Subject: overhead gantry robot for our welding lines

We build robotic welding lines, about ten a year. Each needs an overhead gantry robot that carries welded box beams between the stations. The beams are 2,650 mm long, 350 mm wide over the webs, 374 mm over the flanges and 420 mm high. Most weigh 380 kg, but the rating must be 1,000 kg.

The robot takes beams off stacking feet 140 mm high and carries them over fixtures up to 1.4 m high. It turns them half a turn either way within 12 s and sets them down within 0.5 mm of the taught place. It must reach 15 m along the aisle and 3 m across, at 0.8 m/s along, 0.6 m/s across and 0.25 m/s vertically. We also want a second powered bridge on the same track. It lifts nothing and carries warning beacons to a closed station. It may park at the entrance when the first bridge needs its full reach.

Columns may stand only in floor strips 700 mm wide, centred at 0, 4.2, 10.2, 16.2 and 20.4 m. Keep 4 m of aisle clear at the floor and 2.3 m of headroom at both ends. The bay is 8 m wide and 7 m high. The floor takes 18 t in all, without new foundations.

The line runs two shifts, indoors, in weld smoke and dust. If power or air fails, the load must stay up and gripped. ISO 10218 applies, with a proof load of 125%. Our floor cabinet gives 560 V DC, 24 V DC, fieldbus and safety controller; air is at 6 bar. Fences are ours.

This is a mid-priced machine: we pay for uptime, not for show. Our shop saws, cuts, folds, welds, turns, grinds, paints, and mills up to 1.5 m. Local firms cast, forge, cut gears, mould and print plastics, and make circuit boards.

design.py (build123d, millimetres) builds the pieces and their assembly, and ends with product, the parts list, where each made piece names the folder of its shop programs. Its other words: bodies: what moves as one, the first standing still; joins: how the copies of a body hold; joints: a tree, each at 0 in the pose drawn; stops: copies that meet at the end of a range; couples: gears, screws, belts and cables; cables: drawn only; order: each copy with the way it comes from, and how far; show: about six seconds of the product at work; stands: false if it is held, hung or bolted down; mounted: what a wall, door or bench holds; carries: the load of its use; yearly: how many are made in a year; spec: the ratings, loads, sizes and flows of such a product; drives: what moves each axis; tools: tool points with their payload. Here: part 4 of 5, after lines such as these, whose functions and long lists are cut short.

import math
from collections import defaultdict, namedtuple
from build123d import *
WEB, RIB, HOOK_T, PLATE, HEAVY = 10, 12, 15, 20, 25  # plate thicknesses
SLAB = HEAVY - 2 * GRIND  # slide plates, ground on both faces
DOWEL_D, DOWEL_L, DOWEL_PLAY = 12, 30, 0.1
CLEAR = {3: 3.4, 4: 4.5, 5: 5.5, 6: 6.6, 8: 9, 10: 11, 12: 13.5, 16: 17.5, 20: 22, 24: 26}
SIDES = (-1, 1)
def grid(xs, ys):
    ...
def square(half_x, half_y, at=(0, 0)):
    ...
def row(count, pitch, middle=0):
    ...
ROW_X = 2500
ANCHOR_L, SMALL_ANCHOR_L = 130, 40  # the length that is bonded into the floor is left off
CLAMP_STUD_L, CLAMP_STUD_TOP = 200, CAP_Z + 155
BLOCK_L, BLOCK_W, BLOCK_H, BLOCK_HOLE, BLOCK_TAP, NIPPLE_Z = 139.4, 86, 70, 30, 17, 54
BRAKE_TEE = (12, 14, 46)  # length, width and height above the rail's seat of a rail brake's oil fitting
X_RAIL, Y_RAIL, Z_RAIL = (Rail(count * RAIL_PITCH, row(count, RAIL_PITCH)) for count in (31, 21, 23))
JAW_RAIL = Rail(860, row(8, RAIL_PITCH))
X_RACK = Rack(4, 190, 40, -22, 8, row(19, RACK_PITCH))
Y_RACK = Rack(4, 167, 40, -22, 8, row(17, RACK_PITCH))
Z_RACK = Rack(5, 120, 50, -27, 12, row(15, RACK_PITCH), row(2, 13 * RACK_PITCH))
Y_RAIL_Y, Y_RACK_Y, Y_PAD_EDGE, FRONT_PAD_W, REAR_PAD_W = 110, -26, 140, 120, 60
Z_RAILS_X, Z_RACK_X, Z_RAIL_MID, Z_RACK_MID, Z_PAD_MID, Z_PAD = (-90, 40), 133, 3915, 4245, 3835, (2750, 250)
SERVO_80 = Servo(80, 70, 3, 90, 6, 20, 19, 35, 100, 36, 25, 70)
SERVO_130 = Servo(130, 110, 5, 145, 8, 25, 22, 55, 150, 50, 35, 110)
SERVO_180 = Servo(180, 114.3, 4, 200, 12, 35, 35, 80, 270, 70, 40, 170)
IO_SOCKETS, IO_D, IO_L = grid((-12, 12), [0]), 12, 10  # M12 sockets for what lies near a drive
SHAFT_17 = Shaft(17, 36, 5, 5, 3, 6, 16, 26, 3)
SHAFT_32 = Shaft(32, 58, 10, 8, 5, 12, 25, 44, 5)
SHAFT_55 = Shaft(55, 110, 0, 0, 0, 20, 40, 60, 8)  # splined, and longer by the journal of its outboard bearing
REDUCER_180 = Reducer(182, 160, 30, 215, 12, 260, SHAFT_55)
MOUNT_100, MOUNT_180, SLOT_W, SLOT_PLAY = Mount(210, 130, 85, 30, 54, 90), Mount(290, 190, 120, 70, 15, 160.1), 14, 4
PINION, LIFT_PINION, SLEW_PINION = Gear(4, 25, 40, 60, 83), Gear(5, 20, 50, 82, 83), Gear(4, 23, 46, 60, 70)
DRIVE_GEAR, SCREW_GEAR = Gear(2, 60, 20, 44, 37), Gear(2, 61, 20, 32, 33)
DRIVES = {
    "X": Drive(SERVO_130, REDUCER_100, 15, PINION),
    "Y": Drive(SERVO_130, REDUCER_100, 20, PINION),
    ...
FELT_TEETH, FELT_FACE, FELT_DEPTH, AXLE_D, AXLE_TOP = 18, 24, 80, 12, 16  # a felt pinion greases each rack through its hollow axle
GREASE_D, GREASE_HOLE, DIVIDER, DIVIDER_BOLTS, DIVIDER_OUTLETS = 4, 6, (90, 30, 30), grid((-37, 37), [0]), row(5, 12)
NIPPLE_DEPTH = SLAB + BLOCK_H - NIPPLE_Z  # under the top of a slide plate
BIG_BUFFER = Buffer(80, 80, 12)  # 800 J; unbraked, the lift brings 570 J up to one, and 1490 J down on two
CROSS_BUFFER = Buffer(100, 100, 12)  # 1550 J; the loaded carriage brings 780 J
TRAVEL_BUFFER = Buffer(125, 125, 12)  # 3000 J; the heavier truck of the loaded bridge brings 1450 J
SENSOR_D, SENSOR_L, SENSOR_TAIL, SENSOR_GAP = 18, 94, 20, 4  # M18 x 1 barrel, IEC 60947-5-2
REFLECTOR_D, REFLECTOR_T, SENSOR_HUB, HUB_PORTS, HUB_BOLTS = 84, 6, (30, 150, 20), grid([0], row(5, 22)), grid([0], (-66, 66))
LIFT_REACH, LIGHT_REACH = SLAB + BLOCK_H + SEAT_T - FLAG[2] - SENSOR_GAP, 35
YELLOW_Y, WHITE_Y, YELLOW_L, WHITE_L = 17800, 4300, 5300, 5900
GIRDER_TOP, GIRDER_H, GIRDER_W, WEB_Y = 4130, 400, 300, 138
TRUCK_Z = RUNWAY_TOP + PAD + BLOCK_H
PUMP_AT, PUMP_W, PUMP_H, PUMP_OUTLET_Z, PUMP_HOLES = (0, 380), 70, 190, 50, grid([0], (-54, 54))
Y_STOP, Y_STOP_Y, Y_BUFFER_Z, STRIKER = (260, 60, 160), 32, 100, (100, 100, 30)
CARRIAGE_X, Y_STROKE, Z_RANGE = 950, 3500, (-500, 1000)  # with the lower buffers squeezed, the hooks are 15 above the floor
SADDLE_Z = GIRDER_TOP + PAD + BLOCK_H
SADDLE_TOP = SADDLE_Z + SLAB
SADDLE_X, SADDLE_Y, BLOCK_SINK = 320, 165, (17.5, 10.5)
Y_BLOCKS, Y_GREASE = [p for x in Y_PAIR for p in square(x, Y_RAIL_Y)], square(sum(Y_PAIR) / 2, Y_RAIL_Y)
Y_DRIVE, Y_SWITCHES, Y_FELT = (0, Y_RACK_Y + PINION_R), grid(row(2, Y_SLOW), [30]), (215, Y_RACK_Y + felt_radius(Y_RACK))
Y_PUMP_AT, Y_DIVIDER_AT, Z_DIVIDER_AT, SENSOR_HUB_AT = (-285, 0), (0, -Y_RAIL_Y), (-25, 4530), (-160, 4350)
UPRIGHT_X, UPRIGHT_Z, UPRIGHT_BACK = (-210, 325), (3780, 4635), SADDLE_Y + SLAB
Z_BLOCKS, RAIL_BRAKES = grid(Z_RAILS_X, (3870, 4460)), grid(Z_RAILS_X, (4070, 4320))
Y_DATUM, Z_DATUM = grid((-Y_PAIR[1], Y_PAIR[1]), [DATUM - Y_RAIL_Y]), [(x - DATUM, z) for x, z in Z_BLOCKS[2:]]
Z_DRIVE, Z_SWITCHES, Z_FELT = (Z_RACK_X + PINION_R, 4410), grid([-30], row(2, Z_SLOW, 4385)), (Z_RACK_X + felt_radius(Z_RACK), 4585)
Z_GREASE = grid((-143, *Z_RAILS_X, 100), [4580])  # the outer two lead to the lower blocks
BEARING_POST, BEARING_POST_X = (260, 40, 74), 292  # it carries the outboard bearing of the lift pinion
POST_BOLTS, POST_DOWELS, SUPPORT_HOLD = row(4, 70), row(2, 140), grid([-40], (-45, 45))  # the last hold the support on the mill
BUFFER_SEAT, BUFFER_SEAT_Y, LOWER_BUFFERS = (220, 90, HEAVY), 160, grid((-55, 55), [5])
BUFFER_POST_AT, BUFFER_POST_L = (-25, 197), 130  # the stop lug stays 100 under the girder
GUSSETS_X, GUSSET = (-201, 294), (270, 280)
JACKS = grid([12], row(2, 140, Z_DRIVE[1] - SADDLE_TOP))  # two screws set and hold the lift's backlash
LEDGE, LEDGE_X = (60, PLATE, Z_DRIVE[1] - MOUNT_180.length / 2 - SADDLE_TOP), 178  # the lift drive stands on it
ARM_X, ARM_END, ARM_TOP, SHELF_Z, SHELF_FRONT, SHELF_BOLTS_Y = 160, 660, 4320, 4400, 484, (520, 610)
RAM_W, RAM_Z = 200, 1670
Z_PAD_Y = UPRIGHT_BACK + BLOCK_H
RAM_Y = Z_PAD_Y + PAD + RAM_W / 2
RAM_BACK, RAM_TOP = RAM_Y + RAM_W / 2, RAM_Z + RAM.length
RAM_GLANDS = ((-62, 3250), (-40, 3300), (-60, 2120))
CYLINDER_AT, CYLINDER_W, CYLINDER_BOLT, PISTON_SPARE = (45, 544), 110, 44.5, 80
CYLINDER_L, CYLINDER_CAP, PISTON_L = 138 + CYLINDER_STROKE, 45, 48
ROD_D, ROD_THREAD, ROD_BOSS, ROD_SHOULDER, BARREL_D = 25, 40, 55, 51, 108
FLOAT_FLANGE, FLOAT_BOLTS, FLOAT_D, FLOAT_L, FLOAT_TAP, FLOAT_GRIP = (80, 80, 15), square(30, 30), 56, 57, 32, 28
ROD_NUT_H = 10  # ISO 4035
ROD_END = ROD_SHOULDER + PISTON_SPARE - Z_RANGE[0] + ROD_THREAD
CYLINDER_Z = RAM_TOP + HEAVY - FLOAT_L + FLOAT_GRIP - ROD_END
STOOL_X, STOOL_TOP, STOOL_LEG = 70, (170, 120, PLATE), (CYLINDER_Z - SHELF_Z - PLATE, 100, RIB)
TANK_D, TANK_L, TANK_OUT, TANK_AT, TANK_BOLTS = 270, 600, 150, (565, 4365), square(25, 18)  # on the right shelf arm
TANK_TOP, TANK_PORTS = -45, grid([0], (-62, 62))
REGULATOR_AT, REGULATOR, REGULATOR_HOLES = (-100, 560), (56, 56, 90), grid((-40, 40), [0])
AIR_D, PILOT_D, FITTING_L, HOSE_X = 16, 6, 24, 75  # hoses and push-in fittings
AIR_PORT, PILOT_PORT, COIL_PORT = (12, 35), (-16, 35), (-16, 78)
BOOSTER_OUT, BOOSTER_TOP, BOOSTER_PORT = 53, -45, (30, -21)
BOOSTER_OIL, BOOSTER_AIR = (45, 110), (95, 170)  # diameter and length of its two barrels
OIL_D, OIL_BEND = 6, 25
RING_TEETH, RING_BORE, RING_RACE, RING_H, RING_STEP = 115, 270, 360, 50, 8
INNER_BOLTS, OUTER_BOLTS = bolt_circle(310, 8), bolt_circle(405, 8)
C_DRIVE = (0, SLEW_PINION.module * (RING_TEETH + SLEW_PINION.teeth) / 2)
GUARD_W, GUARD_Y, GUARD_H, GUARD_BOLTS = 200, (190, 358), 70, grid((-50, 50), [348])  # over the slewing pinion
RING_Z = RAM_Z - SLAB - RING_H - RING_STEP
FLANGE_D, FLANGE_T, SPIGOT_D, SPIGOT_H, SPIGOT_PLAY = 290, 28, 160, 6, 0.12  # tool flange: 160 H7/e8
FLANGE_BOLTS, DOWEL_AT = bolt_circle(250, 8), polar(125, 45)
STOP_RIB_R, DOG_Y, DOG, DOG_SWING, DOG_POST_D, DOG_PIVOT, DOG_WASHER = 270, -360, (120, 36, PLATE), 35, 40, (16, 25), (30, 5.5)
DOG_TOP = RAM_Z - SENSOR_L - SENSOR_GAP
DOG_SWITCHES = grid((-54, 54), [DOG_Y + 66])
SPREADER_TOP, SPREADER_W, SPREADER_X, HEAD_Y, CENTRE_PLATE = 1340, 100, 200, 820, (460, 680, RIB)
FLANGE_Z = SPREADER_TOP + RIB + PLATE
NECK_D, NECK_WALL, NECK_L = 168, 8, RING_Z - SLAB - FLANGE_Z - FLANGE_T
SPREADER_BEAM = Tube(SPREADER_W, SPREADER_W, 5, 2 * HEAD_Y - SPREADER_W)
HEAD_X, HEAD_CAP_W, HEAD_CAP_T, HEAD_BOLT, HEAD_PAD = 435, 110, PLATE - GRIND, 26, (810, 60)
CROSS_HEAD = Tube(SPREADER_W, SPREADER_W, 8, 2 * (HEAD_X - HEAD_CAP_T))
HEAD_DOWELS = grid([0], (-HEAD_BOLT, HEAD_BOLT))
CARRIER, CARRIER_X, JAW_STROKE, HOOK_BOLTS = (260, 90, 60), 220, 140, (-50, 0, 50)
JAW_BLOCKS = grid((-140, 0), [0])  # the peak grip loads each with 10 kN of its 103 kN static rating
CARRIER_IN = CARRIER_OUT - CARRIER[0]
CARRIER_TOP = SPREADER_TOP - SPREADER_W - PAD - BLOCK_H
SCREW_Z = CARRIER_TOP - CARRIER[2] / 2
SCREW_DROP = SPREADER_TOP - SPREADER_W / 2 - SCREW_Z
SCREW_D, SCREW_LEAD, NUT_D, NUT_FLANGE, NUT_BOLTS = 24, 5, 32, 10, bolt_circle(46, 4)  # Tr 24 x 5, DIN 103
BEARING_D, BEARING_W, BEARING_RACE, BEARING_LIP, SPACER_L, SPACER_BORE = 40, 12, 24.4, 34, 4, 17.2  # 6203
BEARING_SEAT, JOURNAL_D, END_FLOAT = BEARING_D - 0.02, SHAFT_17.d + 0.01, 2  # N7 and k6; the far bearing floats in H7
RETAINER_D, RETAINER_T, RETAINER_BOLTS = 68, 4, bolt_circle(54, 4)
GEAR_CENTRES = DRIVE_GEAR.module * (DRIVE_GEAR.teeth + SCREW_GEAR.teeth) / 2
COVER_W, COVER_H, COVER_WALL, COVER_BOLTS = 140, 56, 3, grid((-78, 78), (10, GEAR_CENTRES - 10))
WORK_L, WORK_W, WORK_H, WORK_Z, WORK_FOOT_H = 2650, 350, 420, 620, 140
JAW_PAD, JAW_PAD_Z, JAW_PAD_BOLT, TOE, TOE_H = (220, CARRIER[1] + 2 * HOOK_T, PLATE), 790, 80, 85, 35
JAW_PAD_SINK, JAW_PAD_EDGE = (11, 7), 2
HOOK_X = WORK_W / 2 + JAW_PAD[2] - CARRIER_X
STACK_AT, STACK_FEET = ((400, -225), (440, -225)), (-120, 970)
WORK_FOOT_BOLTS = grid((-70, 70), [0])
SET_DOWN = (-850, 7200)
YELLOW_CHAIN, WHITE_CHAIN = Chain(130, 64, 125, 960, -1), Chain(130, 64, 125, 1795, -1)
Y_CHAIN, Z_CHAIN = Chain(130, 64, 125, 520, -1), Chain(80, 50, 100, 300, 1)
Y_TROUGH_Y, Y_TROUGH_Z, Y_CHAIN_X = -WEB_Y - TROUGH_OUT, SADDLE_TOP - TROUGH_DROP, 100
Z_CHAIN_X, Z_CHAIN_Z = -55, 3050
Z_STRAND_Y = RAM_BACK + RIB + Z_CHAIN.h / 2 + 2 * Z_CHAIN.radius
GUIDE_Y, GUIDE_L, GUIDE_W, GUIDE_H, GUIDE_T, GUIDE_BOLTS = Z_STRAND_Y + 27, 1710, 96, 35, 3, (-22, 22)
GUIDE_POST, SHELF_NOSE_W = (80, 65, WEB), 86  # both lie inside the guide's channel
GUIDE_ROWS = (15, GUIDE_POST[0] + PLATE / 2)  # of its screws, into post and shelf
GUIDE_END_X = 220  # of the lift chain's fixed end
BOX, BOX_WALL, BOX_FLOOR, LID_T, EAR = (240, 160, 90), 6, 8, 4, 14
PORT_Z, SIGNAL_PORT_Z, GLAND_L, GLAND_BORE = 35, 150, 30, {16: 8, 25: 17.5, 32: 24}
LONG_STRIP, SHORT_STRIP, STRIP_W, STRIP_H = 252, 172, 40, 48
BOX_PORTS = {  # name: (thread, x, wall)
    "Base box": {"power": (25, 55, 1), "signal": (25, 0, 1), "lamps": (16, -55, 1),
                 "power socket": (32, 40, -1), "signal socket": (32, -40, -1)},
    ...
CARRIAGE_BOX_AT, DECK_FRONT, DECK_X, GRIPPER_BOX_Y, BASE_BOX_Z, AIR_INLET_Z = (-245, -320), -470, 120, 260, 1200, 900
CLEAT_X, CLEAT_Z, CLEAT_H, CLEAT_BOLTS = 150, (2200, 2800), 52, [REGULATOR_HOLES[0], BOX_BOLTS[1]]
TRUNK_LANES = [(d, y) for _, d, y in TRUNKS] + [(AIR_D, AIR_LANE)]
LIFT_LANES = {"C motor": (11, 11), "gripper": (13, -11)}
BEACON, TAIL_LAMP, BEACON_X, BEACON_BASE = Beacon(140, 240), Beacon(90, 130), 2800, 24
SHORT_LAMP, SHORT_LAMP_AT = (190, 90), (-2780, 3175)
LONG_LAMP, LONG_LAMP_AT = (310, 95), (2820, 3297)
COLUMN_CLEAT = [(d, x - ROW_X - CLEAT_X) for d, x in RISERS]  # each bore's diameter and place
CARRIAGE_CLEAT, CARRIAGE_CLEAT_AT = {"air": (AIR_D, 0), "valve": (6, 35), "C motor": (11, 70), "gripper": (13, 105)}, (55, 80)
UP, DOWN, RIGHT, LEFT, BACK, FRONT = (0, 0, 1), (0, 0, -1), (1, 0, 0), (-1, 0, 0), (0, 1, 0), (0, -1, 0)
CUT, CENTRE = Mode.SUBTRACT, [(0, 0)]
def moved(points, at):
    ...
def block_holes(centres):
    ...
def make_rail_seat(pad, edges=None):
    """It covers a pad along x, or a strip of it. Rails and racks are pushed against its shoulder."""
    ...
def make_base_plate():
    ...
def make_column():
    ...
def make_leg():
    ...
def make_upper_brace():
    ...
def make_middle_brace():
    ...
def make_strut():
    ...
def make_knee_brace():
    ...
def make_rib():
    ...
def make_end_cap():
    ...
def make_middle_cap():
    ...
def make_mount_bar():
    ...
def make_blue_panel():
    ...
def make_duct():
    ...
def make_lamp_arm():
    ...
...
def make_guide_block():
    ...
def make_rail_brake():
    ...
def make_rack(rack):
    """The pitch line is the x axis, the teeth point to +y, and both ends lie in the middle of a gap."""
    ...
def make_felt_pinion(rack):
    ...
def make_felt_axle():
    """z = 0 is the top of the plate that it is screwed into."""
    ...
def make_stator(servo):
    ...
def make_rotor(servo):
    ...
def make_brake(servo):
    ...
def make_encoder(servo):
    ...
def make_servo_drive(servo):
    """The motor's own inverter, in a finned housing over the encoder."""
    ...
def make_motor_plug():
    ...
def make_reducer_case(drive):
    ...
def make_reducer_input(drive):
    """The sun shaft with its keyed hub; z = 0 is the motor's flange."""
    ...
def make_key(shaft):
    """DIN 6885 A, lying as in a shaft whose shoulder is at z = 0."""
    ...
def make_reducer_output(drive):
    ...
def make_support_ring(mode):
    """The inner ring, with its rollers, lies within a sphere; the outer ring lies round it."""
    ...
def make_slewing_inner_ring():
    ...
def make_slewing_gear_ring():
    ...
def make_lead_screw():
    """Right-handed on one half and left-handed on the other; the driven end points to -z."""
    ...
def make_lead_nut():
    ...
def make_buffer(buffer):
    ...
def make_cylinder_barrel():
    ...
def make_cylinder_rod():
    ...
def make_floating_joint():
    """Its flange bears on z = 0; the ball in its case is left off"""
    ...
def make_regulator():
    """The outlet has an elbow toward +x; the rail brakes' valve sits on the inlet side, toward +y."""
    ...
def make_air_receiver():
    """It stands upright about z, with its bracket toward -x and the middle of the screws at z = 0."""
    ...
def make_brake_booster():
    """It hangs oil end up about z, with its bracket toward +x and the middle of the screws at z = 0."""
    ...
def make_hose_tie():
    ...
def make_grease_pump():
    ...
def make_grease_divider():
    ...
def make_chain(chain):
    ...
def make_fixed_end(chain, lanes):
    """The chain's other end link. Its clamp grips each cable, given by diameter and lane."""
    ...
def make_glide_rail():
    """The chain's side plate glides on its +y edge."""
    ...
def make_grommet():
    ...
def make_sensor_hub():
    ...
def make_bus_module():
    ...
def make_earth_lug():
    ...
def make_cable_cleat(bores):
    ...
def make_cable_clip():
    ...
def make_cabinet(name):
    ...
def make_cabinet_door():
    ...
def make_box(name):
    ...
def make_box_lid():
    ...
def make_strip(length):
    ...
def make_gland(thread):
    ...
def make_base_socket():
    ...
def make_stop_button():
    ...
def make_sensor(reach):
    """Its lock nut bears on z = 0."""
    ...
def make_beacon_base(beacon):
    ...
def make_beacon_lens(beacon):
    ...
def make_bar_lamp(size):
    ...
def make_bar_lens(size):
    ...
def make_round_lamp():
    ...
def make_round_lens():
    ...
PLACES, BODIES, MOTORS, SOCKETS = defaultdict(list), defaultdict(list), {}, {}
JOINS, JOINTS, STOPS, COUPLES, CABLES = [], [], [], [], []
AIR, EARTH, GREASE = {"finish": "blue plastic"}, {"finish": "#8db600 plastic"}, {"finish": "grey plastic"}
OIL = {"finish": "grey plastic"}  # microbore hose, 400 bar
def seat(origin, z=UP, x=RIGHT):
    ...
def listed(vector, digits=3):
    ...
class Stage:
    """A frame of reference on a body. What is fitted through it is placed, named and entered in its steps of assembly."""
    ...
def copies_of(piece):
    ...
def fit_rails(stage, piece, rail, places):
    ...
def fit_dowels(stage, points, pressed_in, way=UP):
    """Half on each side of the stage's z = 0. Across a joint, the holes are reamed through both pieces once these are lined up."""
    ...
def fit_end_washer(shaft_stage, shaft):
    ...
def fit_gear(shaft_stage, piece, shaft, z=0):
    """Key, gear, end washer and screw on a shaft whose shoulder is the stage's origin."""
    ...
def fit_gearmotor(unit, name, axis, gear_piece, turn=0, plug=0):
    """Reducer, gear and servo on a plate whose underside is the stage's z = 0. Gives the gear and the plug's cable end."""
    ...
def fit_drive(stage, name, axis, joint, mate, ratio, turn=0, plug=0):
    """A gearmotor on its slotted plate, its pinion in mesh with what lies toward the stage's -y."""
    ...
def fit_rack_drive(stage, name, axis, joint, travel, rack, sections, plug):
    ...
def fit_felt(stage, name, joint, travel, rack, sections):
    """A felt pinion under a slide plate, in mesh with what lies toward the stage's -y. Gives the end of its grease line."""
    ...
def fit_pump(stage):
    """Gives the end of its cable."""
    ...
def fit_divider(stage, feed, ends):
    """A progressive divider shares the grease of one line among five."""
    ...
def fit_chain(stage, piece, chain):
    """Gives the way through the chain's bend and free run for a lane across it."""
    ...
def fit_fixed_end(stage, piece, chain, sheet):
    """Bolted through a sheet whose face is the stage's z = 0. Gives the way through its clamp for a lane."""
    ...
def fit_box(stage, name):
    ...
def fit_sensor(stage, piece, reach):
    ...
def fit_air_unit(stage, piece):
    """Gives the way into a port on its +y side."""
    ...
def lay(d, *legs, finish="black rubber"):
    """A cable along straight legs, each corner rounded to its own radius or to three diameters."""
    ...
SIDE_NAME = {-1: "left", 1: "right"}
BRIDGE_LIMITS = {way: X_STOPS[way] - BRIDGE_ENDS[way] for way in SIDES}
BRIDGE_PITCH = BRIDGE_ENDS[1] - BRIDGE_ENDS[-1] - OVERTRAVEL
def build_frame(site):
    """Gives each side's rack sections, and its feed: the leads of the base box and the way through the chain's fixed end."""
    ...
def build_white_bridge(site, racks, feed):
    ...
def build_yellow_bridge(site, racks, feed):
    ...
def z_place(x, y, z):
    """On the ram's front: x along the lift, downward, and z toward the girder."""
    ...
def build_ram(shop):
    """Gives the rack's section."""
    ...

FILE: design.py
def build_balancer(carriage):
    """Shelf, balance cylinder, regulator, receiver, brake booster and chain guide.
    Gives the ways to the regulator's inlet, to the coil of its valve and through the lift chain's fixed end."""
    shop = carriage.aside(Pos(0, 0, SHELF_Z))
    shelf = shop.fit("Shelf")
    places = [seat((CYLINDER_AT[0] + s * STOOL_X - RIB / 2, CYLINDER_AT[1], PLATE + STOOL_LEG[0] / 2), RIGHT, UP) for s in SIDES]
    legs = shop.fit("Stool leg", places, weld=[shelf])
    shop.fit("Guide post", z_place(Z_CHAIN_X, GUIDE_Y, PLATE + GUIDE_POST[0] / 2), weld=[shelf])
    barrel = shop.within(Pos(*CYLINDER_AT, CYLINDER_Z - SHELF_Z))
    barrel.fit("Stool top", weld=legs)
    cylinder, rod = barrel.copy("Balance cylinder"), barrel.within(body="ram")
    shop.put([cylinder, rod.copy("Balance rod")], DOWN, ROD_END + 20)
    ties = [barrel.copy("Hose tie", Pos(0, 0, z)) for z in row(3, 400, -1100)]
    shop.steps.append({"put": ties, "in_place": "tied"})
    JOINS.extend([tie, cylinder, "tie"] for tie in ties)
    barrel.screws(10, 35, square(CYLINDER_BOLT, CYLINDER_BOLT), PLATE)
    rod.fit("Rod nut", Pos(0, 0, ROD_END - FLOAT_GRIP - ROD_NUT_H), travel=ROD_THREAD)
    place = z_place(Z_CHAIN_X, GUIDE_Y + GUIDE_T, PLATE + GUIDE_POST[0])
    guide = shop.aside(place)
    guide.fit("Chain guide")
    fixed_end = fit_fixed_end(guide.within(Pos(GUIDE_END_X, 0, GUIDE_T)), "Lift fixed end", Z_CHAIN, GUIDE_T)
    shop.take("chain guide", guide, BACK)
    shop.within(place).screws(6, 12, grid(GUIDE_ROWS, GUIDE_BOLTS), 0, DOWN)
    regulator = shop.within(Pos(*REGULATOR_AT, PLATE) * Rot(0, 0, 90))
    port = fit_air_unit(regulator, "Air regulator")
    carriage.take("balancer", shop, BACK, 300)
    carriage.screws(10, 35, grid((-ARM_X, ARM_X), SHELF_BOLTS_Y), SHELF_Z + PLATE)
    head = carriage.within(Pos(*CYLINDER_AT, RAM_TOP + HEAVY), "ram")
    head.fit("Floating joint", travel=FLOAT_L + 5)
    head.screws(8, 25, FLOAT_BOLTS, FLOAT_FLANGE[2])
    tank = carriage.within(Pos(ARM_X + PLATE / 2 + TANK_OUT, *TANK_AT))
    tank.fit("Air receiver", way=RIGHT)
    tank.within(seat((-TANK_OUT, 0, 0), RIGHT, BACK)).screws(8, 20, TANK_BOLTS, 6)
    outlet = (AIR_PORT[0] + 30, -(REGULATOR[1] + FITTING_L) / 2, AIR_PORT[1])
    x, y, z = CYLINDER_AT[0] + HOSE_X, ARM_END + 30, regulator.point(*outlet).Z
    to_cylinder, from_regulator = (tank.spots((*at, level - TANK_AT[1]), (*at, TANK_TOP + FITTING_L)) for at, level in zip(TANK_PORTS, (z + 45, z)))
    lay(AIR_D, regulator.spots(outlet), carriage.spots((REGULATOR_AT[0] - outlet[1], ARM_END, z)), from_regulator, **AIR)
    down = barrel.spots((HOSE_X, 0, -600), (HOSE_X, 0, 54 - CYLINDER_L))
    lay(AIR_D, to_cylinder[::-1], carriage.spots((x, y, z + 45), (x, y, SHELF_Z - 100)), down, **AIR)
    pipe_rail_brakes(carriage, fit_booster(carriage, port(PILOT_PORT, 0)[-1:]))
    return port(AIR_PORT, 80), port(COIL_PORT, 80), fixed_end


def fit_booster(carriage, valve):
    """It takes its air from the valve. Gives the start of its oil hose."""
    booster = carriage.within(Pos(-ARM_X - PLATE / 2 - BOOSTER_OUT, *TANK_AT))
    booster.fit("Brake booster", way=LEFT)
    booster.within(seat((BOOSTER_OUT, 0, 0), LEFT, BACK)).screws(8, 20, TANK_BOLTS, 6)
    outlet, level = BOOSTER_TOP + FITTING_L, valve[0][1].Z - TANK_AT[1]
    lay(PILOT_D, valve, booster.spots((*BOOSTER_PORT, level), (*BOOSTER_PORT, outlet - BOOSTER_OIL[1])), **AIR)
    return booster.spots((0, 0, outlet), (0, 0, outlet + OIL_BEND + OIL_D), radius=OIL_BEND)


def pipe_rail_brakes(carriage, feed):
    """One hose runs down the left pair, across below them, and up the right pair."""
    left, right = (x - (BLOCK_W + BRAKE_TEE[1]) / 2 for x in Z_RAILS_X)
    (_, low), (_, high) = RAIL_BRAKES[:2]
    y, z, a, across = Z_PAD_Y - BRAKE_TEE[2], feed[-1][1].Z, BRAKE_TEE[0] / 2, low - 100
    lay(OIL_D, feed, carriage.spots((left, RAM_Y - RAM_W / 2, z), (left, y, z), (left, y, high + a), radius=OIL_BEND), **OIL)
    lay(OIL_D, carriage.spots((left, y, low - a), (left, y, across), (right, y, across), (right, y, low - a), radius=OIL_BEND), **OIL)
    for x in (left, right):
        lay(OIL_D, carriage.spots((x, y, high - a), (x, y, low + a)), **OIL)


def fit_pinion_support(carriage, bearing_post):
    """It is centred on the shaft once the backlash is set, and then dowelled. The bearing's outer ring floats in it."""
    support = carriage.within(seat((Z_DRIVE[0], UPRIGHT_BACK + BEARING_POST[2], Z_DRIVE[1]), BACK))
    support.fit("Pinion support", travel=30)
    inner = support.within(body="lift output").copy("Support inner ring")
    support.put([support.copy("Support outer ring"), inner], UP, 30)
    JOINS.append([inner, copies_of("Z reducer output")[0], "press"])
    support.screws(16, 55, support_holes(POST_BOLTS), HEAVY)
    fit_dowels(support, support_holes(POST_DOWELS), bearing_post)
    fit_end_washer(carriage.within(z_place(Z_DRIVE[0], SADDLE_Y - PLATE + REDUCER_180.shoulder, Z_DRIVE[1]), "lift output"), SHAFT_55)


def grease_carriage(top, face, y_felt, z_felt):
    """One pump feeds all Y and Z blocks and both felt pinions. Gives the end of its cable."""
    pump, level, behind = top.within(Pos(*Y_PUMP_AT)), DIVIDER[2] / 2, -SLAB - 10
    lead, pairs, blocks = fit_pump(pump), [], []
    for x, y in Y_GREASE:  # a tee between the two blocks of each pair
        bend = [(x, -60, level)] if y > 0 else []
        pairs.append(top.spots(*bend, (x, y, level), (x, y, -NIPPLE_DEPTH)))
    for (x, z), (rail, middle) in zip(Z_GREASE, [*Z_BLOCKS[:2], *Z_BLOCKS[:1:-1]]):
        end = middle + BLOCK_L / 2
        down = [] if x == rail else [(x, z - 50, behind), (x, end + 18, behind), (rail, end + 18, -NIPPLE_DEPTH)]
        blocks.append(face.spots((x, z, level), (x, z, -NIPPLE_DEPTH), *down, (rail, end, -NIPPLE_DEPTH)))
    y, z = PUMP_W / 2, PUMP_OUTLET_Z
    y_felt = top.spots((Y_FELT[0], -72, level)) + y_felt
    fit_divider(top.within(Pos(*Y_DIVIDER_AT)), pump.spots((0, -y, z), (0, -150, z)), [pairs[0], pairs[1], pairs[3], y_felt, pairs[2]])
    fit_divider(face.within(Pos(*Z_DIVIDER_AT)), pump.spots((0, y, z), (0, y + 28, z), (0, y + 28, 250)), [*blocks, z_felt])
    return lead


def build_carriage(carriage, y_racks):
    """Gives the way through the Y chain, the leads of the carriage box and the way to the air regulator."""
    shop = carriage.aside()
    saddle = shop.fit("Saddle", Pos(0, 0, SADDLE_Z))
    upright = shop.fit("Upright", seat((0, UPRIGHT_BACK, UPRIGHT_Z[0]), FRONT), BACK, weld=[saddle])
    gussets = [seat((x + RIB, SADDLE_Y, SADDLE_TOP), LEFT, FRONT) for x in GUSSETS_X]
    for piece, place in zip(("Gusset", "Jacking gusset"), gussets):
        shop.fit(piece, place, weld=[saddle, upright])
    shop.fit("Ledge", Pos(LEDGE_X, SADDLE_Y - PLATE / 2, SADDLE_TOP), FRONT, weld=[saddle])
    for s in SIDES:
        shop.fit("Striker", seat((s * SADDLE_X, Y_STOP_Y, GIRDER_TOP + Y_BUFFER_Z), (s, 0, 0), BACK), (s, 0, 0), weld=[saddle])
    shop.fit("Shelf arm", [seat((s * ARM_X - PLATE / 2, UPRIGHT_BACK, SHELF_Z), RIGHT, BACK) for s in SIDES], BACK, weld=[upright])
    bearing_post = shop.fit("Bearing post", seat((BEARING_POST_X, UPRIGHT_BACK, Z_DRIVE[1]), BACK, UP), BACK, weld=[upright])
    lower_stop, upper_stop = shop.within(Pos(0, BUFFER_SEAT_Y, UPRIGHT_Z[1])), shop.within(seat((*BUFFER_POST_AT, UPRIGHT_Z[0]), DOWN))
    lower_stop.fit("Buffer seat", weld=[upright])
    upper_stop.fit("Buffer post", weld=[upright])
    shop.fit("Deck", Pos(0, 0, SADDLE_TOP - WEB), FRONT, weld=[saddle])
    fit_dowels(shop.within(Pos(0, 0, SADDLE_Z)), Y_DATUM, saddle, DOWN)
    fit_dowels(shop.within(seat((0, UPRIGHT_BACK, 0), FRONT)), Z_DATUM, upright, DOWN)
    ram_shop = carriage.aside(body="ram")
    z_rack = build_ram(ram_shop)
    z_felt = fit_felt(shop.within(z_place(Z_FELT[0], SADDLE_Y, Z_FELT[1])), "lift", "lift", DOWN, Z_RACK, z_rack)
    y_felt = fit_felt(shop.within(Pos(*Y_FELT, SADDLE_TOP)), "cross", "cross travel", RIGHT, Y_RACK, y_racks)
    upper_stop.fit("Big buffer", Pos(0, 0, BUFFER_POST_L), travel=25)
    lower_stop.fit("Big buffer", [Pos(*at, BUFFER_SEAT[2]) for at in LOWER_BUFFERS], travel=25)
    shop.take("ram", ram_shop, BACK, 600)
    front = seat((0, SADDLE_Y, 0), FRONT)
    shop.within(front).screws(10, 40, block_holes(Z_BLOCKS + RAIL_BRAKES))
    carriage.take("carriage and ram", shop, [(0, 0, FELT_DEPTH), (0, 800, 0)])
    for at in Y_BLOCKS:
        carriage.screws(10, 30, block_holes([at]), SADDLE_TOP - BLOCK_SINK[1], past=100)
    top, face = carriage.within(Pos(0, 0, SADDLE_TOP)), carriage.within(front)
    y_chain = fit_chain(carriage.within(Pos(Y_CHAIN_X, Y_TROUGH_Y, SADDLE_TOP)), "Carriage chain", Y_CHAIN)
    y_switches = [fit_sensor(top.within(Pos(*at)), "Limit switch", SENSOR_L) for at in Y_SWITCHES]
    z_switches = [fit_sensor(face.within(Pos(*at)), "Lift limit switch", LIFT_REACH) for at in Z_SWITCHES]
    hub = face.within(Pos(*SENSOR_HUB_AT))
    hub.fit("Sensor hub")
    hub.screws(6, 30, HUB_BOLTS, SENSOR_HUB[2])
    ports = [hub.spots((*at, SENSOR_HUB[2] + IO_L), (*at, 61)) for at in HUB_PORTS]
    pump = grease_carriage(top, face, y_felt, z_felt)
    y_motor = fit_rack_drive(carriage.within(Pos(*Y_DRIVE, SADDLE_TOP)), "cross", "Y", "cross travel", RIGHT, Y_RACK, y_racks, 180)
    z_motor = fit_rack_drive(carriage.within(z_place(Z_DRIVE[0], SADDLE_Y, Z_DRIVE[1])), "lift", "Z", "lift", DOWN, Z_RACK, z_rack, 180)
    jack_reach = GUSSETS_X[1] + RIB - Z_DRIVE[0] - MOUNT_180.width / 2
    carriage.within(gussets[1]).screws(10, 40, JACKS, jack_reach - 40, DOWN)
    fit_pinion_support(carriage, bearing_post)
    ram = carriage.within(body="ram")
    z_chain = fit_chain(ram.within(seat((Z_CHAIN_X, RAM_BACK + RIB, Z_CHAIN_Z), BACK, DOWN)), "Lift chain", Z_CHAIN)
    air, coil, fixed_end = build_balancer(carriage)
    box = fit_box(carriage.within(Pos(*CARRIAGE_BOX_AT, SADDLE_TOP) * Rot(0, 0, 90)), "Carriage box")
    cleat = carriage.within(gussets[0] * Pos(*CARRIAGE_CLEAT_AT, RIB) * Rot(0, 0, 90))
    cleat.fit("Carriage cleat")
    cleat.screws(6, 60, CLEAT_BOLTS, CLEAT_H)
    cleated = {name: cleat.spots((x, -230, PORT_Z), (x, 100, PORT_Z)) for name, (_, x) in CARRIAGE_CLEAT.items()}
    c_motor, gripper = build_wrist(ram.within(Pos(0, RAM_Y)))

    def to_cleat(name, out):
        side, z = CARRIAGE_BOX_AT[0] - BOX[1] / 2 - out, cleated[name][0][1].Z
        return box(name, out) + carriage.spots((side, CARRIAGE_BOX_AT[1] + BOX[0] / 2, z)) + cleated[name]

    def up_from_box(name, z):
        return box(name, 55) + carriage.spots((CARRIAGE_BOX_AT[0] - BOX[1] / 2 - 55, CARRIAGE_BOX_AT[1] + BOX_PORTS["Carriage box"][name][1], z))

    lay(13, box("Y motor", 110), carriage.spots((Y_DRIVE[0], -250, y_motor[0][1].Z)), y_motor[1:])
    lay(18, box("Z motor", 100), carriage.spots((-65, z_motor[0][1].Y - YELLOW_Y, Z_DRIVE[1])), z_motor[1:])
    lay(6, to_cleat("valve", 135), coil)
    lay(6, up_from_box("pump", pump[0][1].Z), pump)
    lay(6, up_from_box("switches", SENSOR_HUB_AT[1] - 8), carriage.spots((SENSOR_HUB_AT[0], -215, SENSOR_HUB_AT[1])), ports[2][::-1])
    lay(6, ports[0], top.spots((*Y_SWITCHES[0], 62)), y_switches[0][1:])
    lay(6, ports[1], top.spots((Y_SWITCHES[1][0], 104, 56), (*Y_SWITCHES[1], 56)), y_switches[1][1:])
    for port, switch in zip(ports[3:], z_switches):
        lay(6, port, switch)

    def into_ram(name, out, gland, *onward):
        (d, lane), side = LIFT_LANES[name], GUSSETS_X[0] - PORT_Z
        x, high = Z_CHAIN_X - lane, SHELF_Z + 150 - 2 * lane
        over = carriage.spots((side, RAM_BACK, high), (side, Z_STRAND_Y, high), (x, Z_STRAND_Y, high))
        loop = ram.spots((x, Z_STRAND_Y - 2 * Z_CHAIN.radius, Z_CHAIN_Z + 60), (gland[0], RAM_BACK + 90, gland[1] - 90),
                         (gland[0], RAM_BACK + 90, gland[1]), (gland[0], RAM_Y, gland[1]))
        lay(d, to_cleat(name, out), over, fixed_end(-lane), z_chain(lane), loop, *onward)

    (x, z), y, plug = RAM_GLANDS[2], RAM_BACK + 90, c_motor[0][1] - ram.point()
    into_ram("C motor", 80, RAM_GLANDS[0], ram.spots((x, RAM_Y, z), (x, y, z), (plug.X, y, plug.Z)), c_motor)
    into_ram("gripper", 108, RAM_GLANDS[1], ram.spots((0, RAM_Y, RAM_Z + 300)), gripper)
    lay(Z_CHAIN.h - 12, fixed_end(), z_chain(), finish="black plastic")
    return y_chain, box, top.spots((-20, -140, CARRIAGE_CLEAT_AT[1])) + cleated["air"] + air


def fit_slew_stop(ram):
    """A rubber washer keeps the dog where the stop rib has left it. Both switches are wired to the slewing drive."""
    pivot = ram.within(Pos(0, DOG_Y, DOG_TOP))
    dog = pivot.within(body="stop dog").fit("Stop dog", Pos(0, 0, -DOG[2]), DOWN, 30)
    washer = pivot.fit("Friction washer", Pos(0, 0, -DOG_PIVOT[1]), DOWN, 30)
    pivot.fit("Shoulder screw", Rot(180, 0, 0), DOWN, 50)
    pivot.joint("stop dog", "hinge", "stop dog", DOWN, range=[-DOG_SWING, DOG_SWING], holds_by=[washer, dog])
    STOPS.extend({"joint": "stop dog", "at": s * DOG_SWING, "between": [dog, stop]} for s, stop in zip(SIDES, copies_of("Dog stop")))
    for at, socket, x in zip(DOG_SWITCHES, SOCKETS["slew"], (118, 128)):
        switch, (_, y, z) = fit_sensor(ram.within(Pos(*at, RAM_Z)), "Limit switch", SENSOR_L), socket[0][1] - ram.point()
        level = switch[0][1].Z
        lay(6, switch[::-1], ram.spots((x, -RAM_W / 2 - 20, level), (x, y, level), (x - 56, y, level + 40), (x - 56, y, z)), socket)


def build_wrist(ram):
    """Slewing ring, hub and gripper. Gives the ends of the C motor's cable and of the gripper's trunk."""
    hand = ram.within(body="gripper")
    gear_ring = hand.copy("Slewing gear ring", Pos(0, 0, RING_Z))
    ram.put([ram.copy("Slewing inner ring", Pos(0, 0, RING_Z)), gear_ring], DOWN)
    ram.screws(12, 45, INNER_BOLTS, RAM_Z)
    hub, neck_z = hand.aside(), FLANGE_Z + FLANGE_T
    flange = hub.fit("Tool flange", Pos(0, 0, FLANGE_Z))
    neck = hub.fit("Neck", Pos(0, 0, neck_z), weld=[flange])
    table = hub.fit("Turntable", Pos(0, 0, RING_Z - SLAB), weld=[neck])
    for k in range(4):
        piece, t = ("Stop rib", PLATE) if k == 1 else ("Hub rib", WEB)
        hub.within(Rot(0, 0, 90 * k)).fit(piece, seat((NECK_D / 2, t / 2, neck_z), FRONT), RIGHT, 160, weld=[flange, neck, table])
    hand.take("hub", hub, DOWN)
    hand.screws(12, 45, OUTER_BOLTS, RING_Z - SLAB, DOWN)
    c_motor = fit_drive(ram.within(Pos(*C_DRIVE, RAM_Z)), "slew", "C", "slew", gear_ring, -RING_TEETH / SLEW_PINION.teeth, plug=90)
    guard = ram.within(Pos(0, 0, RAM_Z - SLAB - GUARD_H))
    guard.fit("Pinion guard", way=BACK, travel=150)
    guard.screws(6, 80, GUARD_BOLTS, 0, DOWN)
    fit_slew_stop(ram)

    shop, middle = hand.aside(), SPREADER_TOP - SPREADER_W / 2
    plate = shop.fit("Centre plate", Pos(0, 0, SPREADER_TOP))
    mate = shop.fit("Gripper flange", Pos(0, 0, SPREADER_TOP + RIB), weld=[plate])
    places = [seat((s * SPREADER_X, -SPREADER_BEAM.length / 2, middle), BACK, UP) for s in SIDES]
    beams = shop.fit("Spreader beam", places, DOWN, weld=[plate])
    heads = {name: shop.within(Rot(0, 0, turn) * Pos(0, HEAD_Y)) for name, turn in (("front", 180), ("rear", 0))}
    caps = {}
    for name, head in heads.items():
        cross = head.fit("Cross head", seat((-CROSS_HEAD.length / 2, 0, middle), RIGHT, BACK), BACK, weld=beams)
        pad = head.fit("Head pad", seat((0, 0, SPREADER_TOP - SPREADER_W), DOWN), DOWN, weld=[cross])
        caps[name] = {s: head.fit("Head cap", seat((s * CROSS_HEAD.length / 2, 0, middle), (s, 0, 0), UP), (s, 0, 0), weld=[cross])
                      for s in SIDES}
        head.pour("Head pad seat", pad)
    JOINS.append([shop.fit("Dowel", Pos(*DOWEL_AT, FLANGE_Z + DOWEL_D - DOWEL_L), travel=25), mate, "press"])
    motors = {name: build_jaws(head, name, caps[name]) for name, head in heads.items()}
    sensor = fit_sensor(shop.within(Pos(0, -GRIPPER_BOX_Y, SPREADER_TOP + RIB)), "Light sensor", LIGHT_REACH)
    box = fit_box(shop.within(seat((0, GRIPPER_BOX_Y, SPREADER_TOP), DOWN)), "Gripper box")
    hand.take("gripper", shop, DOWN)
    hand.screws(16, 55, FLANGE_BOLTS, SPREADER_TOP, DOWN)
    under, edge = SPREADER_TOP - PORT_Z, -CENTRE_PLATE[1] / 2 - 25
    lay(11, box("front motor", 600), motors["front"])
    lay(11, box("rear motor", 70), motors["rear"])
    lay(6, box("sensor", 400), hand.spots((0, edge, under), (0, edge, sensor[0][1].Z)), sensor)
    hand.within(body="work").fit("Workpiece", Pos(0, 0, WORK_Z) * Rot(0, 0, 90), DOWN, WORK_Z - WORK_FOOT_H)
    hand.steps[-1]["aside"] = {copy: listed(head.way((s * JAW_STROKE, 0, 0))) for name, head in heads.items()  # the jaws stand open
                               for s in SIDES for copy in BODIES[f"{name} {SIDE_NAME[s]} jaw"]}
    return c_motor, box("trunk", GRIPPER_BOX_Y - BOX[1] / 2)[::-1]


def build_jaws(head, name, caps):
    """One cross head's rail, screw, jaws and drive. Gives the end of its motor's cable."""
    pad_z, turns = CARRIER_TOP + BLOCK_H, f"{name} screw"
    fit_rails(head.within(seat((0, 0, pad_z), DOWN)), "Jaw rail", JAW_RAIL, [Location()])
    ends = {s: head.within(seat((s * (HEAD_X + PLATE), 0, SCREW_Z), (-s, 0, 0), DOWN)) for s in SIDES}
    jaws = {s: head.within(Rot(0, 0, 90 - 90 * s) * Pos(CARRIER_X, 0, SCREW_Z), f"{name} {SIDE_NAME[s]} jaw") for s in SIDES}
    shop = ends[1].aside(Pos(0, 0, HEAD_X + PLATE), turns)
    screw, flange, nuts, carriers = shop.fit("Lead screw"), seat((CARRIER_IN, 0, 0), LEFT, BACK), {}, {}
    for s, jaw in jaws.items():
        slide = jaw.aside()
        carriers[s] = slide.fit("Jaw carrier")
        nuts[s] = slide.within(flange).fit(f"{SIDE_NAME[s].title()} hand nut")
        slide.within(flange).screws(5, 20, NUT_BOLTS, NUT_FLANGE)
        Stage(jaw.body, jaw.at, shop.steps).take(f"{jaw.body} carrier", slide, RIGHT, 500)
        for x, _ in JAW_BLOCKS:
            jaw.fit("Guide block", seat((x, 0, pad_z - SCREW_Z), DOWN), RIGHT, 300 - x)
    head.take(f"{name} screw set", shop, DOWN, 100)
    for s, end in ends.items():
        jaws[s].screws(10, 70, block_holes(JAW_BLOCKS), -CARRIER[2] / 2, DOWN)
        fixed = s > 0  # the bearing at the gears takes the thrust, and the other one floats
        housing, race = end.aside(), Pos(0, 0, 0 if fixed else PLATE - END_FLOAT - BEARING_W)
        plate = housing.fit("Gear plate" if fixed else "Bearing plate")
        STOPS.append({"joint": f"{name} jaws", "at": JAW_STROKE, "between": [carriers[s], plate]})
        outer, inner = housing.copy("Bearing outer ring", race), housing.within(body=turns).copy("Bearing inner ring", race)
        housing.put([outer, inner], DOWN if fixed else UP, 20)
        JOINS.append([inner, screw, "press"])
        if fixed:
            JOINS.append([outer, plate, "press"])
            housing.fit("Bearing retainer", Pos(0, 0, -RETAINER_T), DOWN)
            housing.screws(5, 12, RETAINER_BOLTS, -RETAINER_T, DOWN)
        end.take(f"{name} {SIDE_NAME[s]} bearing", housing, DOWN, 80)
        end.screws(10, 35, square(HEAD_BOLT, HEAD_BOLT, (-SCREW_DROP, 0)), 0, DOWN)
        fit_dowels(end.within(Pos(-SCREW_DROP, 0, PLATE)), HEAD_DOWELS, caps[s], DOWN)
    for jaw in jaws.values():
        claw = jaw.aside()
        claw.fit("Hook", [seat((0, s * (CARRIER[1] + HOOK_T) / 2 + HOOK_T / 2, 0), FRONT) for s in SIDES])
        pad = claw.within(seat((HOOK_X, 0, JAW_PAD_Z - SCREW_Z), LEFT, UP))
        pad.fit("Jaw pad")
        pad.screws(6, 25, jaw_pad_holes(), JAW_PAD[2] - JAW_PAD_SINK[1])
        jaw.take(f"{jaw.body} claw", claw, DOWN, 150)
        for s in SIDES:
            jaw.within(seat((0, s * CARRIER[1] / 2, 0), (0, s, 0))).screws(12, 30, grid(HOOK_BOLTS, [0]), HOOK_T)
    shaft = ends[1].within(body=turns)
    shaft.fit("Gear spacer", Pos(0, 0, -SPACER_L), DOWN)
    wheel = fit_gear(shaft, "Screw gear", SHAFT_17, -SPACER_L)
    pinion, lead = fit_gearmotor(ends[1].within(Pos(0, GEAR_CENTRES)), f"{name} jaw", "Jaw", "Drive gear")
    ends[1].fit("Gear cover", way=DOWN)
    ends[1].screws(5, 16, COVER_BOLTS, -6, DOWN)
    centre = head.within(Pos(0, 0, SCREW_Z))
    centre.joint(f"{name} jaws", "slide", jaws[1].body, RIGHT, range=[0, JAW_STROKE])
    centre.joint(jaws[-1].body, "slide", jaws[-1].body, LEFT, range=[0, JAW_STROKE])
    centre.joint(turns, "hinge", turns, LEFT)
    COUPLES[-1:-1] = [
        {"follows": turns, "drive": f"{name} jaws", "ratio": 360 / SCREW_LEAD, "between": [screw, nuts[1]], "unit": True},
        {"follows": jaws[-1].body, "drive": turns, "ratio": SCREW_LEAD / 360, "between": [nuts[-1], screw], "left": True, "unit": True},
        {"follows": f"{name} jaw output", "drive": turns, "ratio": -SCREW_GEAR.teeth / DRIVE_GEAR.teeth, "between": [pinion, wheel]}]
    return lead


def place_work(site):
    """Two boxes stand stacked for the fork-lift before the entrance, out of the gantry's reach; two feet stand ready at a station."""
    spots = grid(STACK_FEET, [STACK_AT[0][1]]) + grid(row(2, 1100, SET_DOWN[0]), [SET_DOWN[1]])
    bolts = [at for spot in spots for at in moved(WORK_FOOT_BOLTS, spot)]
    site.fit("Small anchor", [Pos(*at, SMALL_ANCHOR_L) for at in bolts])
    feet = site.fit("Work foot", [Pos(*spot) for spot in spots])[:len(STACK_FEET)]
    site.fit("Small anchor nut", [Pos(*at, PLATE) for at in bolts], UP, WORK_FOOT_H)
    for level, at in enumerate(STACK_AT):
        box = site.fit("Workpiece", Pos(*at, WORK_FOOT_H + level * WORK_H))
        JOINS.extend([box, under, "rests"] for under in feet)
        feet = [box]


def build():
    """Places every copy, and gives the order of assembly."""
    site = Stage("frame")
    rail = site.within(Pos(ROW_X, 0, TRUCK_Z))
    # The bridges share one track: each has its whole range while the other is parked at its end
    parked = {"white travel": BRIDGE_LIMITS[-1] - WHITE_Y, "yellow travel": BRIDGE_LIMITS[1] - YELLOW_Y}
    rail.within(Pos(0, YELLOW_Y)).joint("yellow travel", "slide", "yellow bridge", BACK, after={"white travel": parked["white travel"]},
                                        range=[BRIDGE_LIMITS[-1] + BRIDGE_PITCH - YELLOW_Y, parked["yellow travel"]])
    rail.within(Pos(0, WHITE_Y)).joint("white travel", "slide", "white bridge", BACK, after={"yellow travel": parked["yellow travel"]},
                                       range=[parked["white travel"], BRIDGE_LIMITS[1] - BRIDGE_PITCH - WHITE_Y])
    Stage("yellow bridge", Pos(CARRIAGE_X, YELLOW_Y, SADDLE_Z)).joint(
        "cross travel", "slide", "carriage", RIGHT, range=[s * Y_STROKE / 2 - CARRIAGE_X for s in SIDES])
    axis = Pos(CARRIAGE_X, YELLOW_Y + RAM_Y)
    Stage("carriage", axis * Pos(0, 0, SADDLE_Z)).joint("lift", "slide", "ram", UP, range=list(Z_RANGE))
    Stage("ram", axis * Pos(0, 0, RING_Z)).joint("slew", "hinge", "gripper", UP, range=[-180, 180])
    Stage("gripper", axis * Pos(0, 0, WORK_Z)).joint("release", "slide", "work", DOWN, range=[0, WORK_Z - WORK_FOOT_H], loose=True,
                                                     after={"front jaws": JAW_STROKE, "rear jaws": JAW_STROKE})
    racks, feeds = build_frame(site)
    build_white_bridge(site, racks, feeds[-1])
    build_yellow_bridge(site, racks, feeds[1])
    place_work(site)
    return site.steps


ORDER = build()


def placed(piece, shape):
    return [place * shape for place in PLACES[piece]]


if __name__ == "__main__":
    assembly = Compound(children=[
        *placed("Anchor", make_pin(24, -ANCHOR_L)),  # Anchor
        *placed("Base plate", make_base_plate()),  # Base plate
        *placed("Column", make_column()),  # Column
        *placed("Rib", make_rib()),  # Rib
        *placed("Leg", make_leg()),  # Leg
        *placed("Strut", make_strut()),  # Strut
        *placed("Middle brace", make_middle_brace()),  # Middle brace
        *placed("Upper brace", make_upper_brace()),  # Upper brace
        *placed("End cap", make_end_cap()),  # End cap
        *placed("Knee brace", make_knee_brace()),  # Knee brace
        *placed("Duct", make_duct()),  # Duct
        *placed("Anchor nut", make_nut(24)),  # Anchor nut
        *placed("Middle cap", make_middle_cap()),  # Middle cap
        *placed("Mount bar", make_mount_bar()),  # Mount bar

        *placed("Lamp arm", make_lamp_arm()),  # Lamp arm
        *placed("Far lamp bracket", make_far_lamp_bracket()),  # Far lamp bracket
        *placed("End runway", make_end_runway()),  # End runway
        *placed("End pad", make_end_pad()),  # End pad
        *placed("End pad seat", make_rail_seat(x_pad(1, 0))),  # End pad seat
        *placed("Left end pad", make_left_end_pad()),  # Left end pad
        *placed("Left end pad seat", make_rail_seat(x_pad(-1, 0))),  # Left end pad seat
        *placed("Far pad", make_far_pad()),  # Far pad
        *placed("Far pad seat", make_rail_seat(x_pad(1, 3))),  # Far pad seat
        *placed("Left far pad", make_left_far_pad()),  # Left far pad
        *placed("Left far pad seat", make_rail_seat(x_pad(-1, 3))),  # Left far pad seat
        *placed("Sole plate", make_sole_plate()),  # Sole plate
        *placed("Shim", make_shim()),  # Shim
        *placed("Trough bracket", make_trough_bracket()),  # Trough bracket
        *placed("Runway lid", make_runway_lid()),  # Runway lid
        *placed("Stop plate", make_stop_plate()),  # Stop plate
        *placed("Left lamp bracket", make_left_lamp_bracket()),  # Left lamp bracket
        *placed("Clamp block", make_clamp_block()),  # Clamp block
        *placed("Clamp stud", make_pin(20, -CLAMP_STUD_L)),  # Clamp stud
        *placed("Clamp nut", make_nut(20)),  # Clamp nut
        *placed("Middle runway", make_middle_runway()),  # Middle runway
        *placed("Middle pad", make_middle_pad()),  # Middle pad
        *placed("Middle pad seat", make_rail_seat(x_pad(1, 1))),  # Middle pad seat
        *placed("Mirrored middle pad", make_mirrored_middle_pad()),  # Mirrored middle pad
        *placed("Mirrored middle pad seat", make_rail_seat(x_pad(-1, 1))),  # Mirrored middle pad seat
        *placed("Splice plate", make_splice_plate()),  # Splice plate
        *placed("Trip cam", make_trip_cam()),  # Trip cam
        *placed("Right lamp bracket", make_right_lamp_bracket()),  # Right lamp bracket
        *placed("Lower tie", make_lower_tie()),  # Lower tie
        *placed("Upper tie", make_upper_tie()),  # Upper tie
        *placed("X rail", make_rail(X_RAIL)),  # X rail
        *placed("X rack", make_rack(X_RACK)),  # X rack
        *placed("Trough", make_trough()),  # Trough
        *placed("Button screw M6x10", make_button_screw()),  # Button screw M6x10
        *placed("Feed trough", make_feed_trough()),  # Feed trough
        *placed("Short trough", make_short_trough()),  # Short trough
        *placed("Glide rail", make_glide_rail()),  # Glide rail
        *placed("Grommet", make_grommet()),  # Grommet
        *placed("Fixed end", make_fixed_end(Y_CHAIN, TRUNK_LANES)),  # Fixed end
        *placed("Nut M8", make_nut(8)),  # Nut M8
        *placed("Cable clip", make_cable_clip()),  # Cable clip
        *placed("Column cleat", make_cable_cleat(COLUMN_CLEAT)),  # Column cleat
        *placed("Base box", make_box("Base box")),  # Base box
        *placed("Short terminal strip", make_strip(SHORT_STRIP)),  # Short terminal strip
        *placed("Bus module", make_bus_module()),  # Bus module
        *placed("Gland M32", make_gland(32)),  # Gland M32
        *placed("Gland M25", make_gland(25)),  # Gland M25
        *placed("Gland M16", make_gland(16)),  # Gland M16
        *placed("Base socket", make_base_socket()),  # Base socket
        *placed("Signal socket", make_base_socket()),  # Signal socket
        *placed("Stop button", make_stop_button()),  # Stop button
        *placed("Earth lug", make_earth_lug()),  # Earth lug
        *placed("Box lid", make_box_lid()),  # Box lid
        *placed("Blue panel", make_blue_panel()),  # Blue panel
        *placed("Pale panel", make_blue_panel()),  # Pale panel
        *placed("Short lamp", make_bar_lamp(SHORT_LAMP)),  # Short lamp
        *placed("Short lamp lens", make_bar_lens(SHORT_LAMP)),  # Short lamp lens
        *placed("Long lamp", make_bar_lamp(LONG_LAMP)),  # Long lamp
        *placed("Long lamp lens", make_bar_lens(LONG_LAMP)),  # Long lamp lens
        *placed("Round lamp", make_round_lamp()),  # Round lamp
        *placed("Round lamp lens", make_round_lens()),  # Round lamp lens
        *placed("Guide block", make_guide_block()),  # Guide block
        *placed("Truck plate", make_truck_plate()),  # Truck plate
        *placed("Left truck plate", make_left_truck_plate()),  # Left truck plate
        *placed("Truck cheek", make_truck_cheek()),  # Truck cheek
        *placed("Truck seat", make_truck_seat()),  # Truck seat
        *placed("Foot bed", make_foot_bed()),  # Foot bed
        *placed("Buffer plate", make_buffer_plate()),  # Buffer plate
        *placed("Tow arm", make_tow_arm()),  # Tow arm
        *placed("Big buffer", make_buffer(BIG_BUFFER)),  # Big buffer
        *placed("Cross buffer", make_buffer(CROSS_BUFFER)),  # Cross buffer
        *placed("Travel buffer", make_buffer(TRAVEL_BUFFER)),  # Travel buffer
        *placed("Reducer plate", make_reducer_plate()),  # Reducer plate
        *placed("X reducer input", make_reducer_input(DRIVES["X"])),  # X reducer input
        *placed("X reducer output", make_reducer_output(DRIVES["X"])),  # X reducer output
        *placed("X reducer case", make_reducer_case(DRIVES["X"])),  # X reducer case
        *placed("Key 10x8", make_key(SHAFT_32)),  # Key 10x8
        *placed("Pinion", make_gear(PINION, SHAFT_32)),  # Pinion
        *placed("End washer M12", make_end_washer(SHAFT_32)),  # End washer M12
        *placed("Servo 130 stator", make_stator(SERVO_130)),  # Servo 130 stator
        *placed("Servo 130 rotor", make_rotor(SERVO_130)),  # Servo 130 rotor
        *placed("Servo 130 brake", make_brake(SERVO_130)),  # Servo 130 brake
        *placed("Servo 130 encoder", make_encoder(SERVO_130)),  # Servo 130 encoder
        *placed("Servo 130 drive", make_servo_drive(SERVO_130)),  # Servo 130 drive
        *placed("Motor plug", make_motor_plug()),  # Motor plug
        *placed("Washer M12", make_ring(13, 24, 2.5)),  # Washer M12
        *placed("Grease pump", make_grease_pump()),  # Grease pump
        *placed("Grease divider", make_grease_divider()),  # Grease divider
        *placed("Felt pinion m4", make_felt_pinion(X_RACK)),  # Felt pinion m4
        *placed("Felt axle m4", make_felt_axle()),  # Felt axle m4
        *placed("Felt pinion m5", make_felt_pinion(Z_RACK)),  # Felt pinion m5
        *placed("Felt axle m5", make_felt_axle()),  # Felt axle m5
        *placed("Nut M12", make_nut(12)),  # Nut M12
        *placed("White bridge chain", make_chain(WHITE_CHAIN)),  # White bridge chain
        *placed("Tail lamp", make_beacon_base(TAIL_LAMP)),  # Tail lamp
        *placed("Tail lamp lens", make_beacon_lens(TAIL_LAMP)),  # Tail lamp lens
        *placed("Sensor plate", make_sensor_plate()),  # Sensor plate
        *placed("Reflector plate", make_reflector_plate()),  # Reflector plate
        *placed("Reflector", make_ring(CLEAR[6], REFLECTOR_D, REFLECTOR_T)),  # Reflector
        *placed("Limit switch", make_sensor(SENSOR_L)),  # Limit switch
        *placed("Light sensor", make_sensor(LIGHT_REACH)),  # Light sensor
        *placed("White top flange", make_white_top_flange()),  # White top flange
        *placed("Diaphragm", make_diaphragm()),  # Diaphragm
        *placed("White web", make_white_web()),  # White web
        *placed("White front web", make_white_front_web()),  # White front web
        *placed("Web cover", make_web_cover()),  # Web cover
        *placed("White bottom flange", make_bottom_flange()),  # White bottom flange
        *placed("White foot", make_white_foot()),  # White foot
        *placed("White girder end", make_girder_end()),  # White girder end
        *placed("Web strap", make_web_strap()),  # Web strap
        *placed("Left cabinet", make_cabinet("Left cabinet")),  # Left cabinet
        *placed("Long terminal strip", make_strip(LONG_STRIP)),  # Long terminal strip
        *placed("Signal board", make_signal_board()),  # Signal board
        *placed("Cabinet door", make_cabinet_door()),  # Cabinet door
        *placed("Right cabinet", make_cabinet("Right cabinet")),  # Right cabinet
        *placed("Beacon", make_beacon_base(BEACON)),  # Beacon
        *placed("Beacon lens", make_beacon_lens(BEACON)),  # Beacon lens
        *placed("Yellow bridge chain", make_chain(YELLOW_CHAIN)),  # Yellow bridge chain
        *placed("Yellow top flange", make_yellow_top_flange()),  # Yellow top flange
        *placed("Yellow web", make_yellow_web()),  # Yellow web
        *placed("Yellow front web", make_yellow_front_web()),  # Yellow front web
        *placed("Type plate", make_type_plate()),  # Type plate
        *placed("Yellow bottom flange", make_bottom_flange()),  # Yellow bottom flange
        *placed("Yellow foot", make_yellow_foot()),  # Yellow foot
        *placed("Yellow girder end", make_girder_end()),  # Yellow girder end
        *placed("Front pad", make_front_pad()),  # Front pad
        *placed("Front pad seat", make_rail_seat(y_pad(FRONT_PAD_W, Y_RACK))),  # Front pad seat
        *placed("Rear pad", make_rear_pad()),  # Rear pad
        *placed("Rear pad seat", make_rail_seat(y_pad(REAR_PAD_W, None))),  # Rear pad seat
        *placed("Stop post", make_stop_post()),  # Stop post
        *placed("Flag", make_flag()),  # Flag
        *placed("Long flag", make_long_flag()),  # Long flag
        *placed("Yellow trough bracket", make_trough_bracket()),  # Yellow trough bracket
        *placed("Y rail", make_rail(Y_RAIL)),  # Y rail
        *placed("Y rack", make_rack(Y_RACK)),  # Y rack
        *placed("Yellow trough", make_yellow_trough()),  # Yellow trough
        *placed("Saddle", make_saddle()),  # Saddle
        *placed("Upright", make_upright()),  # Upright
        *placed("Gusset", make_gusset()),  # Gusset
        *placed("Jacking gusset", make_jacking_gusset()),  # Jacking gusset
        *placed("Ledge", make_ledge()),  # Ledge
        *placed("Striker", make_striker()),  # Striker
        *placed("Shelf arm", make_shelf_arm()),  # Shelf arm
        *placed("Bearing post", make_bearing_post()),  # Bearing post
        *placed("Buffer seat", make_buffer_seat()),  # Buffer seat
        *placed("Buffer post", make_buffer_post()),  # Buffer post
        *placed("Deck", make_deck()),  # Deck
        *placed("Ram", make_ram()),  # Ram
        *placed("Ram pad", make_ram_pad()),  # Ram pad
        *placed("Left ram seat", make_ram_seat(-1)),  # Left ram seat
        *placed("Right ram seat", make_ram_seat(1)),  # Right ram seat
        *placed("Ram head", make_ram_head()),  # Ram head
        *placed("Ram foot", make_ram_foot()),  # Ram foot
        *placed("Dog post", make_dog_post()),  # Dog post
        *placed("Dog stop", make_dog_stop()),  # Dog stop
        *placed("Stop dog", make_stop_dog()),  # Stop dog
        *placed("Shoulder screw", make_shoulder_screw()),  # Shoulder screw
        *placed("Friction washer", make_ring(DOG_PIVOT[0], *DOG_WASHER)),  # Friction washer
        *placed("Stop lug", make_stop_lug()),  # Stop lug
        *placed("Chain pad", make_chain_pad()),  # Chain pad
        *placed("Z rail", make_rail(Z_RAIL)),  # Z rail
        *placed("Z rack", make_rack(Z_RACK)),  # Z rack
        *placed("Rail brake", make_rail_brake()),  # Rail brake
        *placed("Lift limit switch", make_sensor(LIFT_REACH)),  # Lift limit switch
        *placed("Sensor hub", make_sensor_hub()),  # Sensor hub
        *placed("Carriage chain", make_chain(Y_CHAIN)),  # Carriage chain
        *placed("Y reducer input", make_reducer_input(DRIVES["Y"])),  # Y reducer input
        *placed("Y reducer output", make_reducer_output(DRIVES["Y"])),  # Y reducer output
        *placed("Y reducer case", make_reducer_case(DRIVES["Y"])),  # Y reducer case
        *placed("Lift reducer plate", make_lift_reducer_plate()),  # Lift reducer plate
        *placed("Z reducer input", make_reducer_input(DRIVES["Z"])),  # Z reducer input
        *placed("Z reducer output", make_reducer_output(DRIVES["Z"])),  # Z reducer output
        *placed("Z reducer case", make_reducer_case(DRIVES["Z"])),  # Z reducer case
        *placed("Lift pinion", make_lift_pinion()),  # Lift pinion
        *placed("Pinion support", make_pinion_support()),  # Pinion support
        *placed("Support inner ring", make_support_ring(Mode.INTERSECT)),  # Support inner ring
        *placed("Support outer ring", make_support_ring(CUT)),  # Support outer ring
        *placed("End washer M20", make_end_washer(SHAFT_55)),  # End washer M20
        *placed("Servo 180 stator", make_stator(SERVO_180)),  # Servo 180 stator
        *placed("Servo 180 rotor", make_rotor(SERVO_180)),  # Servo 180 rotor
        *placed("Servo 180 brake", make_brake(SERVO_180)),  # Servo 180 brake
        *placed("Servo 180 encoder", make_encoder(SERVO_180)),  # Servo 180 encoder
        *placed("Servo 180 drive", make_servo_drive(SERVO_180)),  # Servo 180 drive
        *placed("Lift chain", make_chain(Z_CHAIN)),  # Lift chain
        *placed("Lift fixed end", make_fixed_end(Z_CHAIN, LIFT_LANES.values())),  # Lift fixed end
        *placed("Shelf", make_shelf()),  # Shelf
        *placed("Stool leg", make_stool_leg()),  # Stool leg
        *placed("Stool top", make_stool_top()),  # Stool top
        *placed("Balance cylinder", make_cylinder_barrel()),  # Balance cylinder
        *placed("Balance rod", make_cylinder_rod()),  # Balance rod
        *placed("Hose tie", make_hose_tie()),  # Hose tie
        *placed("Rod nut", make_nut(20, ROD_NUT_H)),  # Rod nut
        *placed("Floating joint", make_floating_joint()),  # Floating joint
        *placed("Guide post", make_guide_post()),  # Guide post
        *placed("Chain guide", make_chain_guide()),  # Chain guide
        *placed("Air regulator", make_regulator()),  # Air regulator
        *placed("Air receiver", make_air_receiver()),  # Air receiver
        *placed("Brake booster", make_brake_booster()),  # Brake booster
        *placed("Carriage box", make_box("Carriage box")),  # Carriage box
        *placed("Carriage cleat", make_cable_cleat(CARRIAGE_CLEAT.values())),  # Carriage cleat
        *placed("Slewing gear ring", make_slewing_gear_ring()),  # Slewing gear ring
        *placed("Slewing inner ring", make_slewing_inner_ring()),  # Slewing inner ring
        *placed("Tool flange", make_tool_flange()),  # Tool flange
        *placed("Neck", make_neck()),  # Neck
        *placed("Turntable", make_turntable()),  # Turntable
        *placed("Hub rib", make_hub_rib()),  # Hub rib
        *placed("Stop rib", make_stop_rib()),  # Stop rib
        *placed("C reducer input", make_reducer_input(DRIVES["C"])),  # C reducer input
        *placed("C reducer output", make_reducer_output(DRIVES["C"])),  # C reducer output
        *placed("C reducer case", make_reducer_case(DRIVES["C"])),  # C reducer case
        *placed("Slewing pinion", make_gear(SLEW_PINION, SHAFT_32)),  # Slewing pinion
        *placed("Servo 80 stator", make_stator(SERVO_80)),  # Servo 80 stator
        *placed("Servo 80 rotor", make_rotor(SERVO_80)),  # Servo 80 rotor
        *placed("Servo 80 brake", make_brake(SERVO_80)),  # Servo 80 brake
        *placed("Servo 80 encoder", make_encoder(SERVO_80)),  # Servo 80 encoder
        *placed("Servo 80 drive", make_servo_drive(SERVO_80)),  # Servo 80 drive
        *placed("Pinion guard", make_pinion_guard()),  # Pinion guard
        *placed("Centre plate", make_centre_plate()),  # Centre plate
        *placed("Gripper flange", make_gripper_flange()),  # Gripper flange
        *placed("Spreader beam", make_spreader_beam()),  # Spreader beam
        *placed("Cross head", make_cross_head()),  # Cross head
        *placed("Head pad", make_head_pad()),  # Head pad
        *placed("Head pad seat", make_rail_seat(jaw_rail_pad())),  # Head pad seat
        *placed("Head cap", make_head_cap()),  # Head cap
        *placed("Dowel", make_pin(DOWEL_D, DOWEL_L)),  # Dowel
        *placed("Jaw rail", make_rail(JAW_RAIL)),  # Jaw rail
        *placed("Lead screw", make_lead_screw()),  # Lead screw
        *placed("Left hand nut", make_lead_nut()),  # Left hand nut
        *placed("Right hand nut", make_lead_nut()),  # Right hand nut
        *placed("Jaw carrier", make_jaw_carrier()),  # Jaw carrier
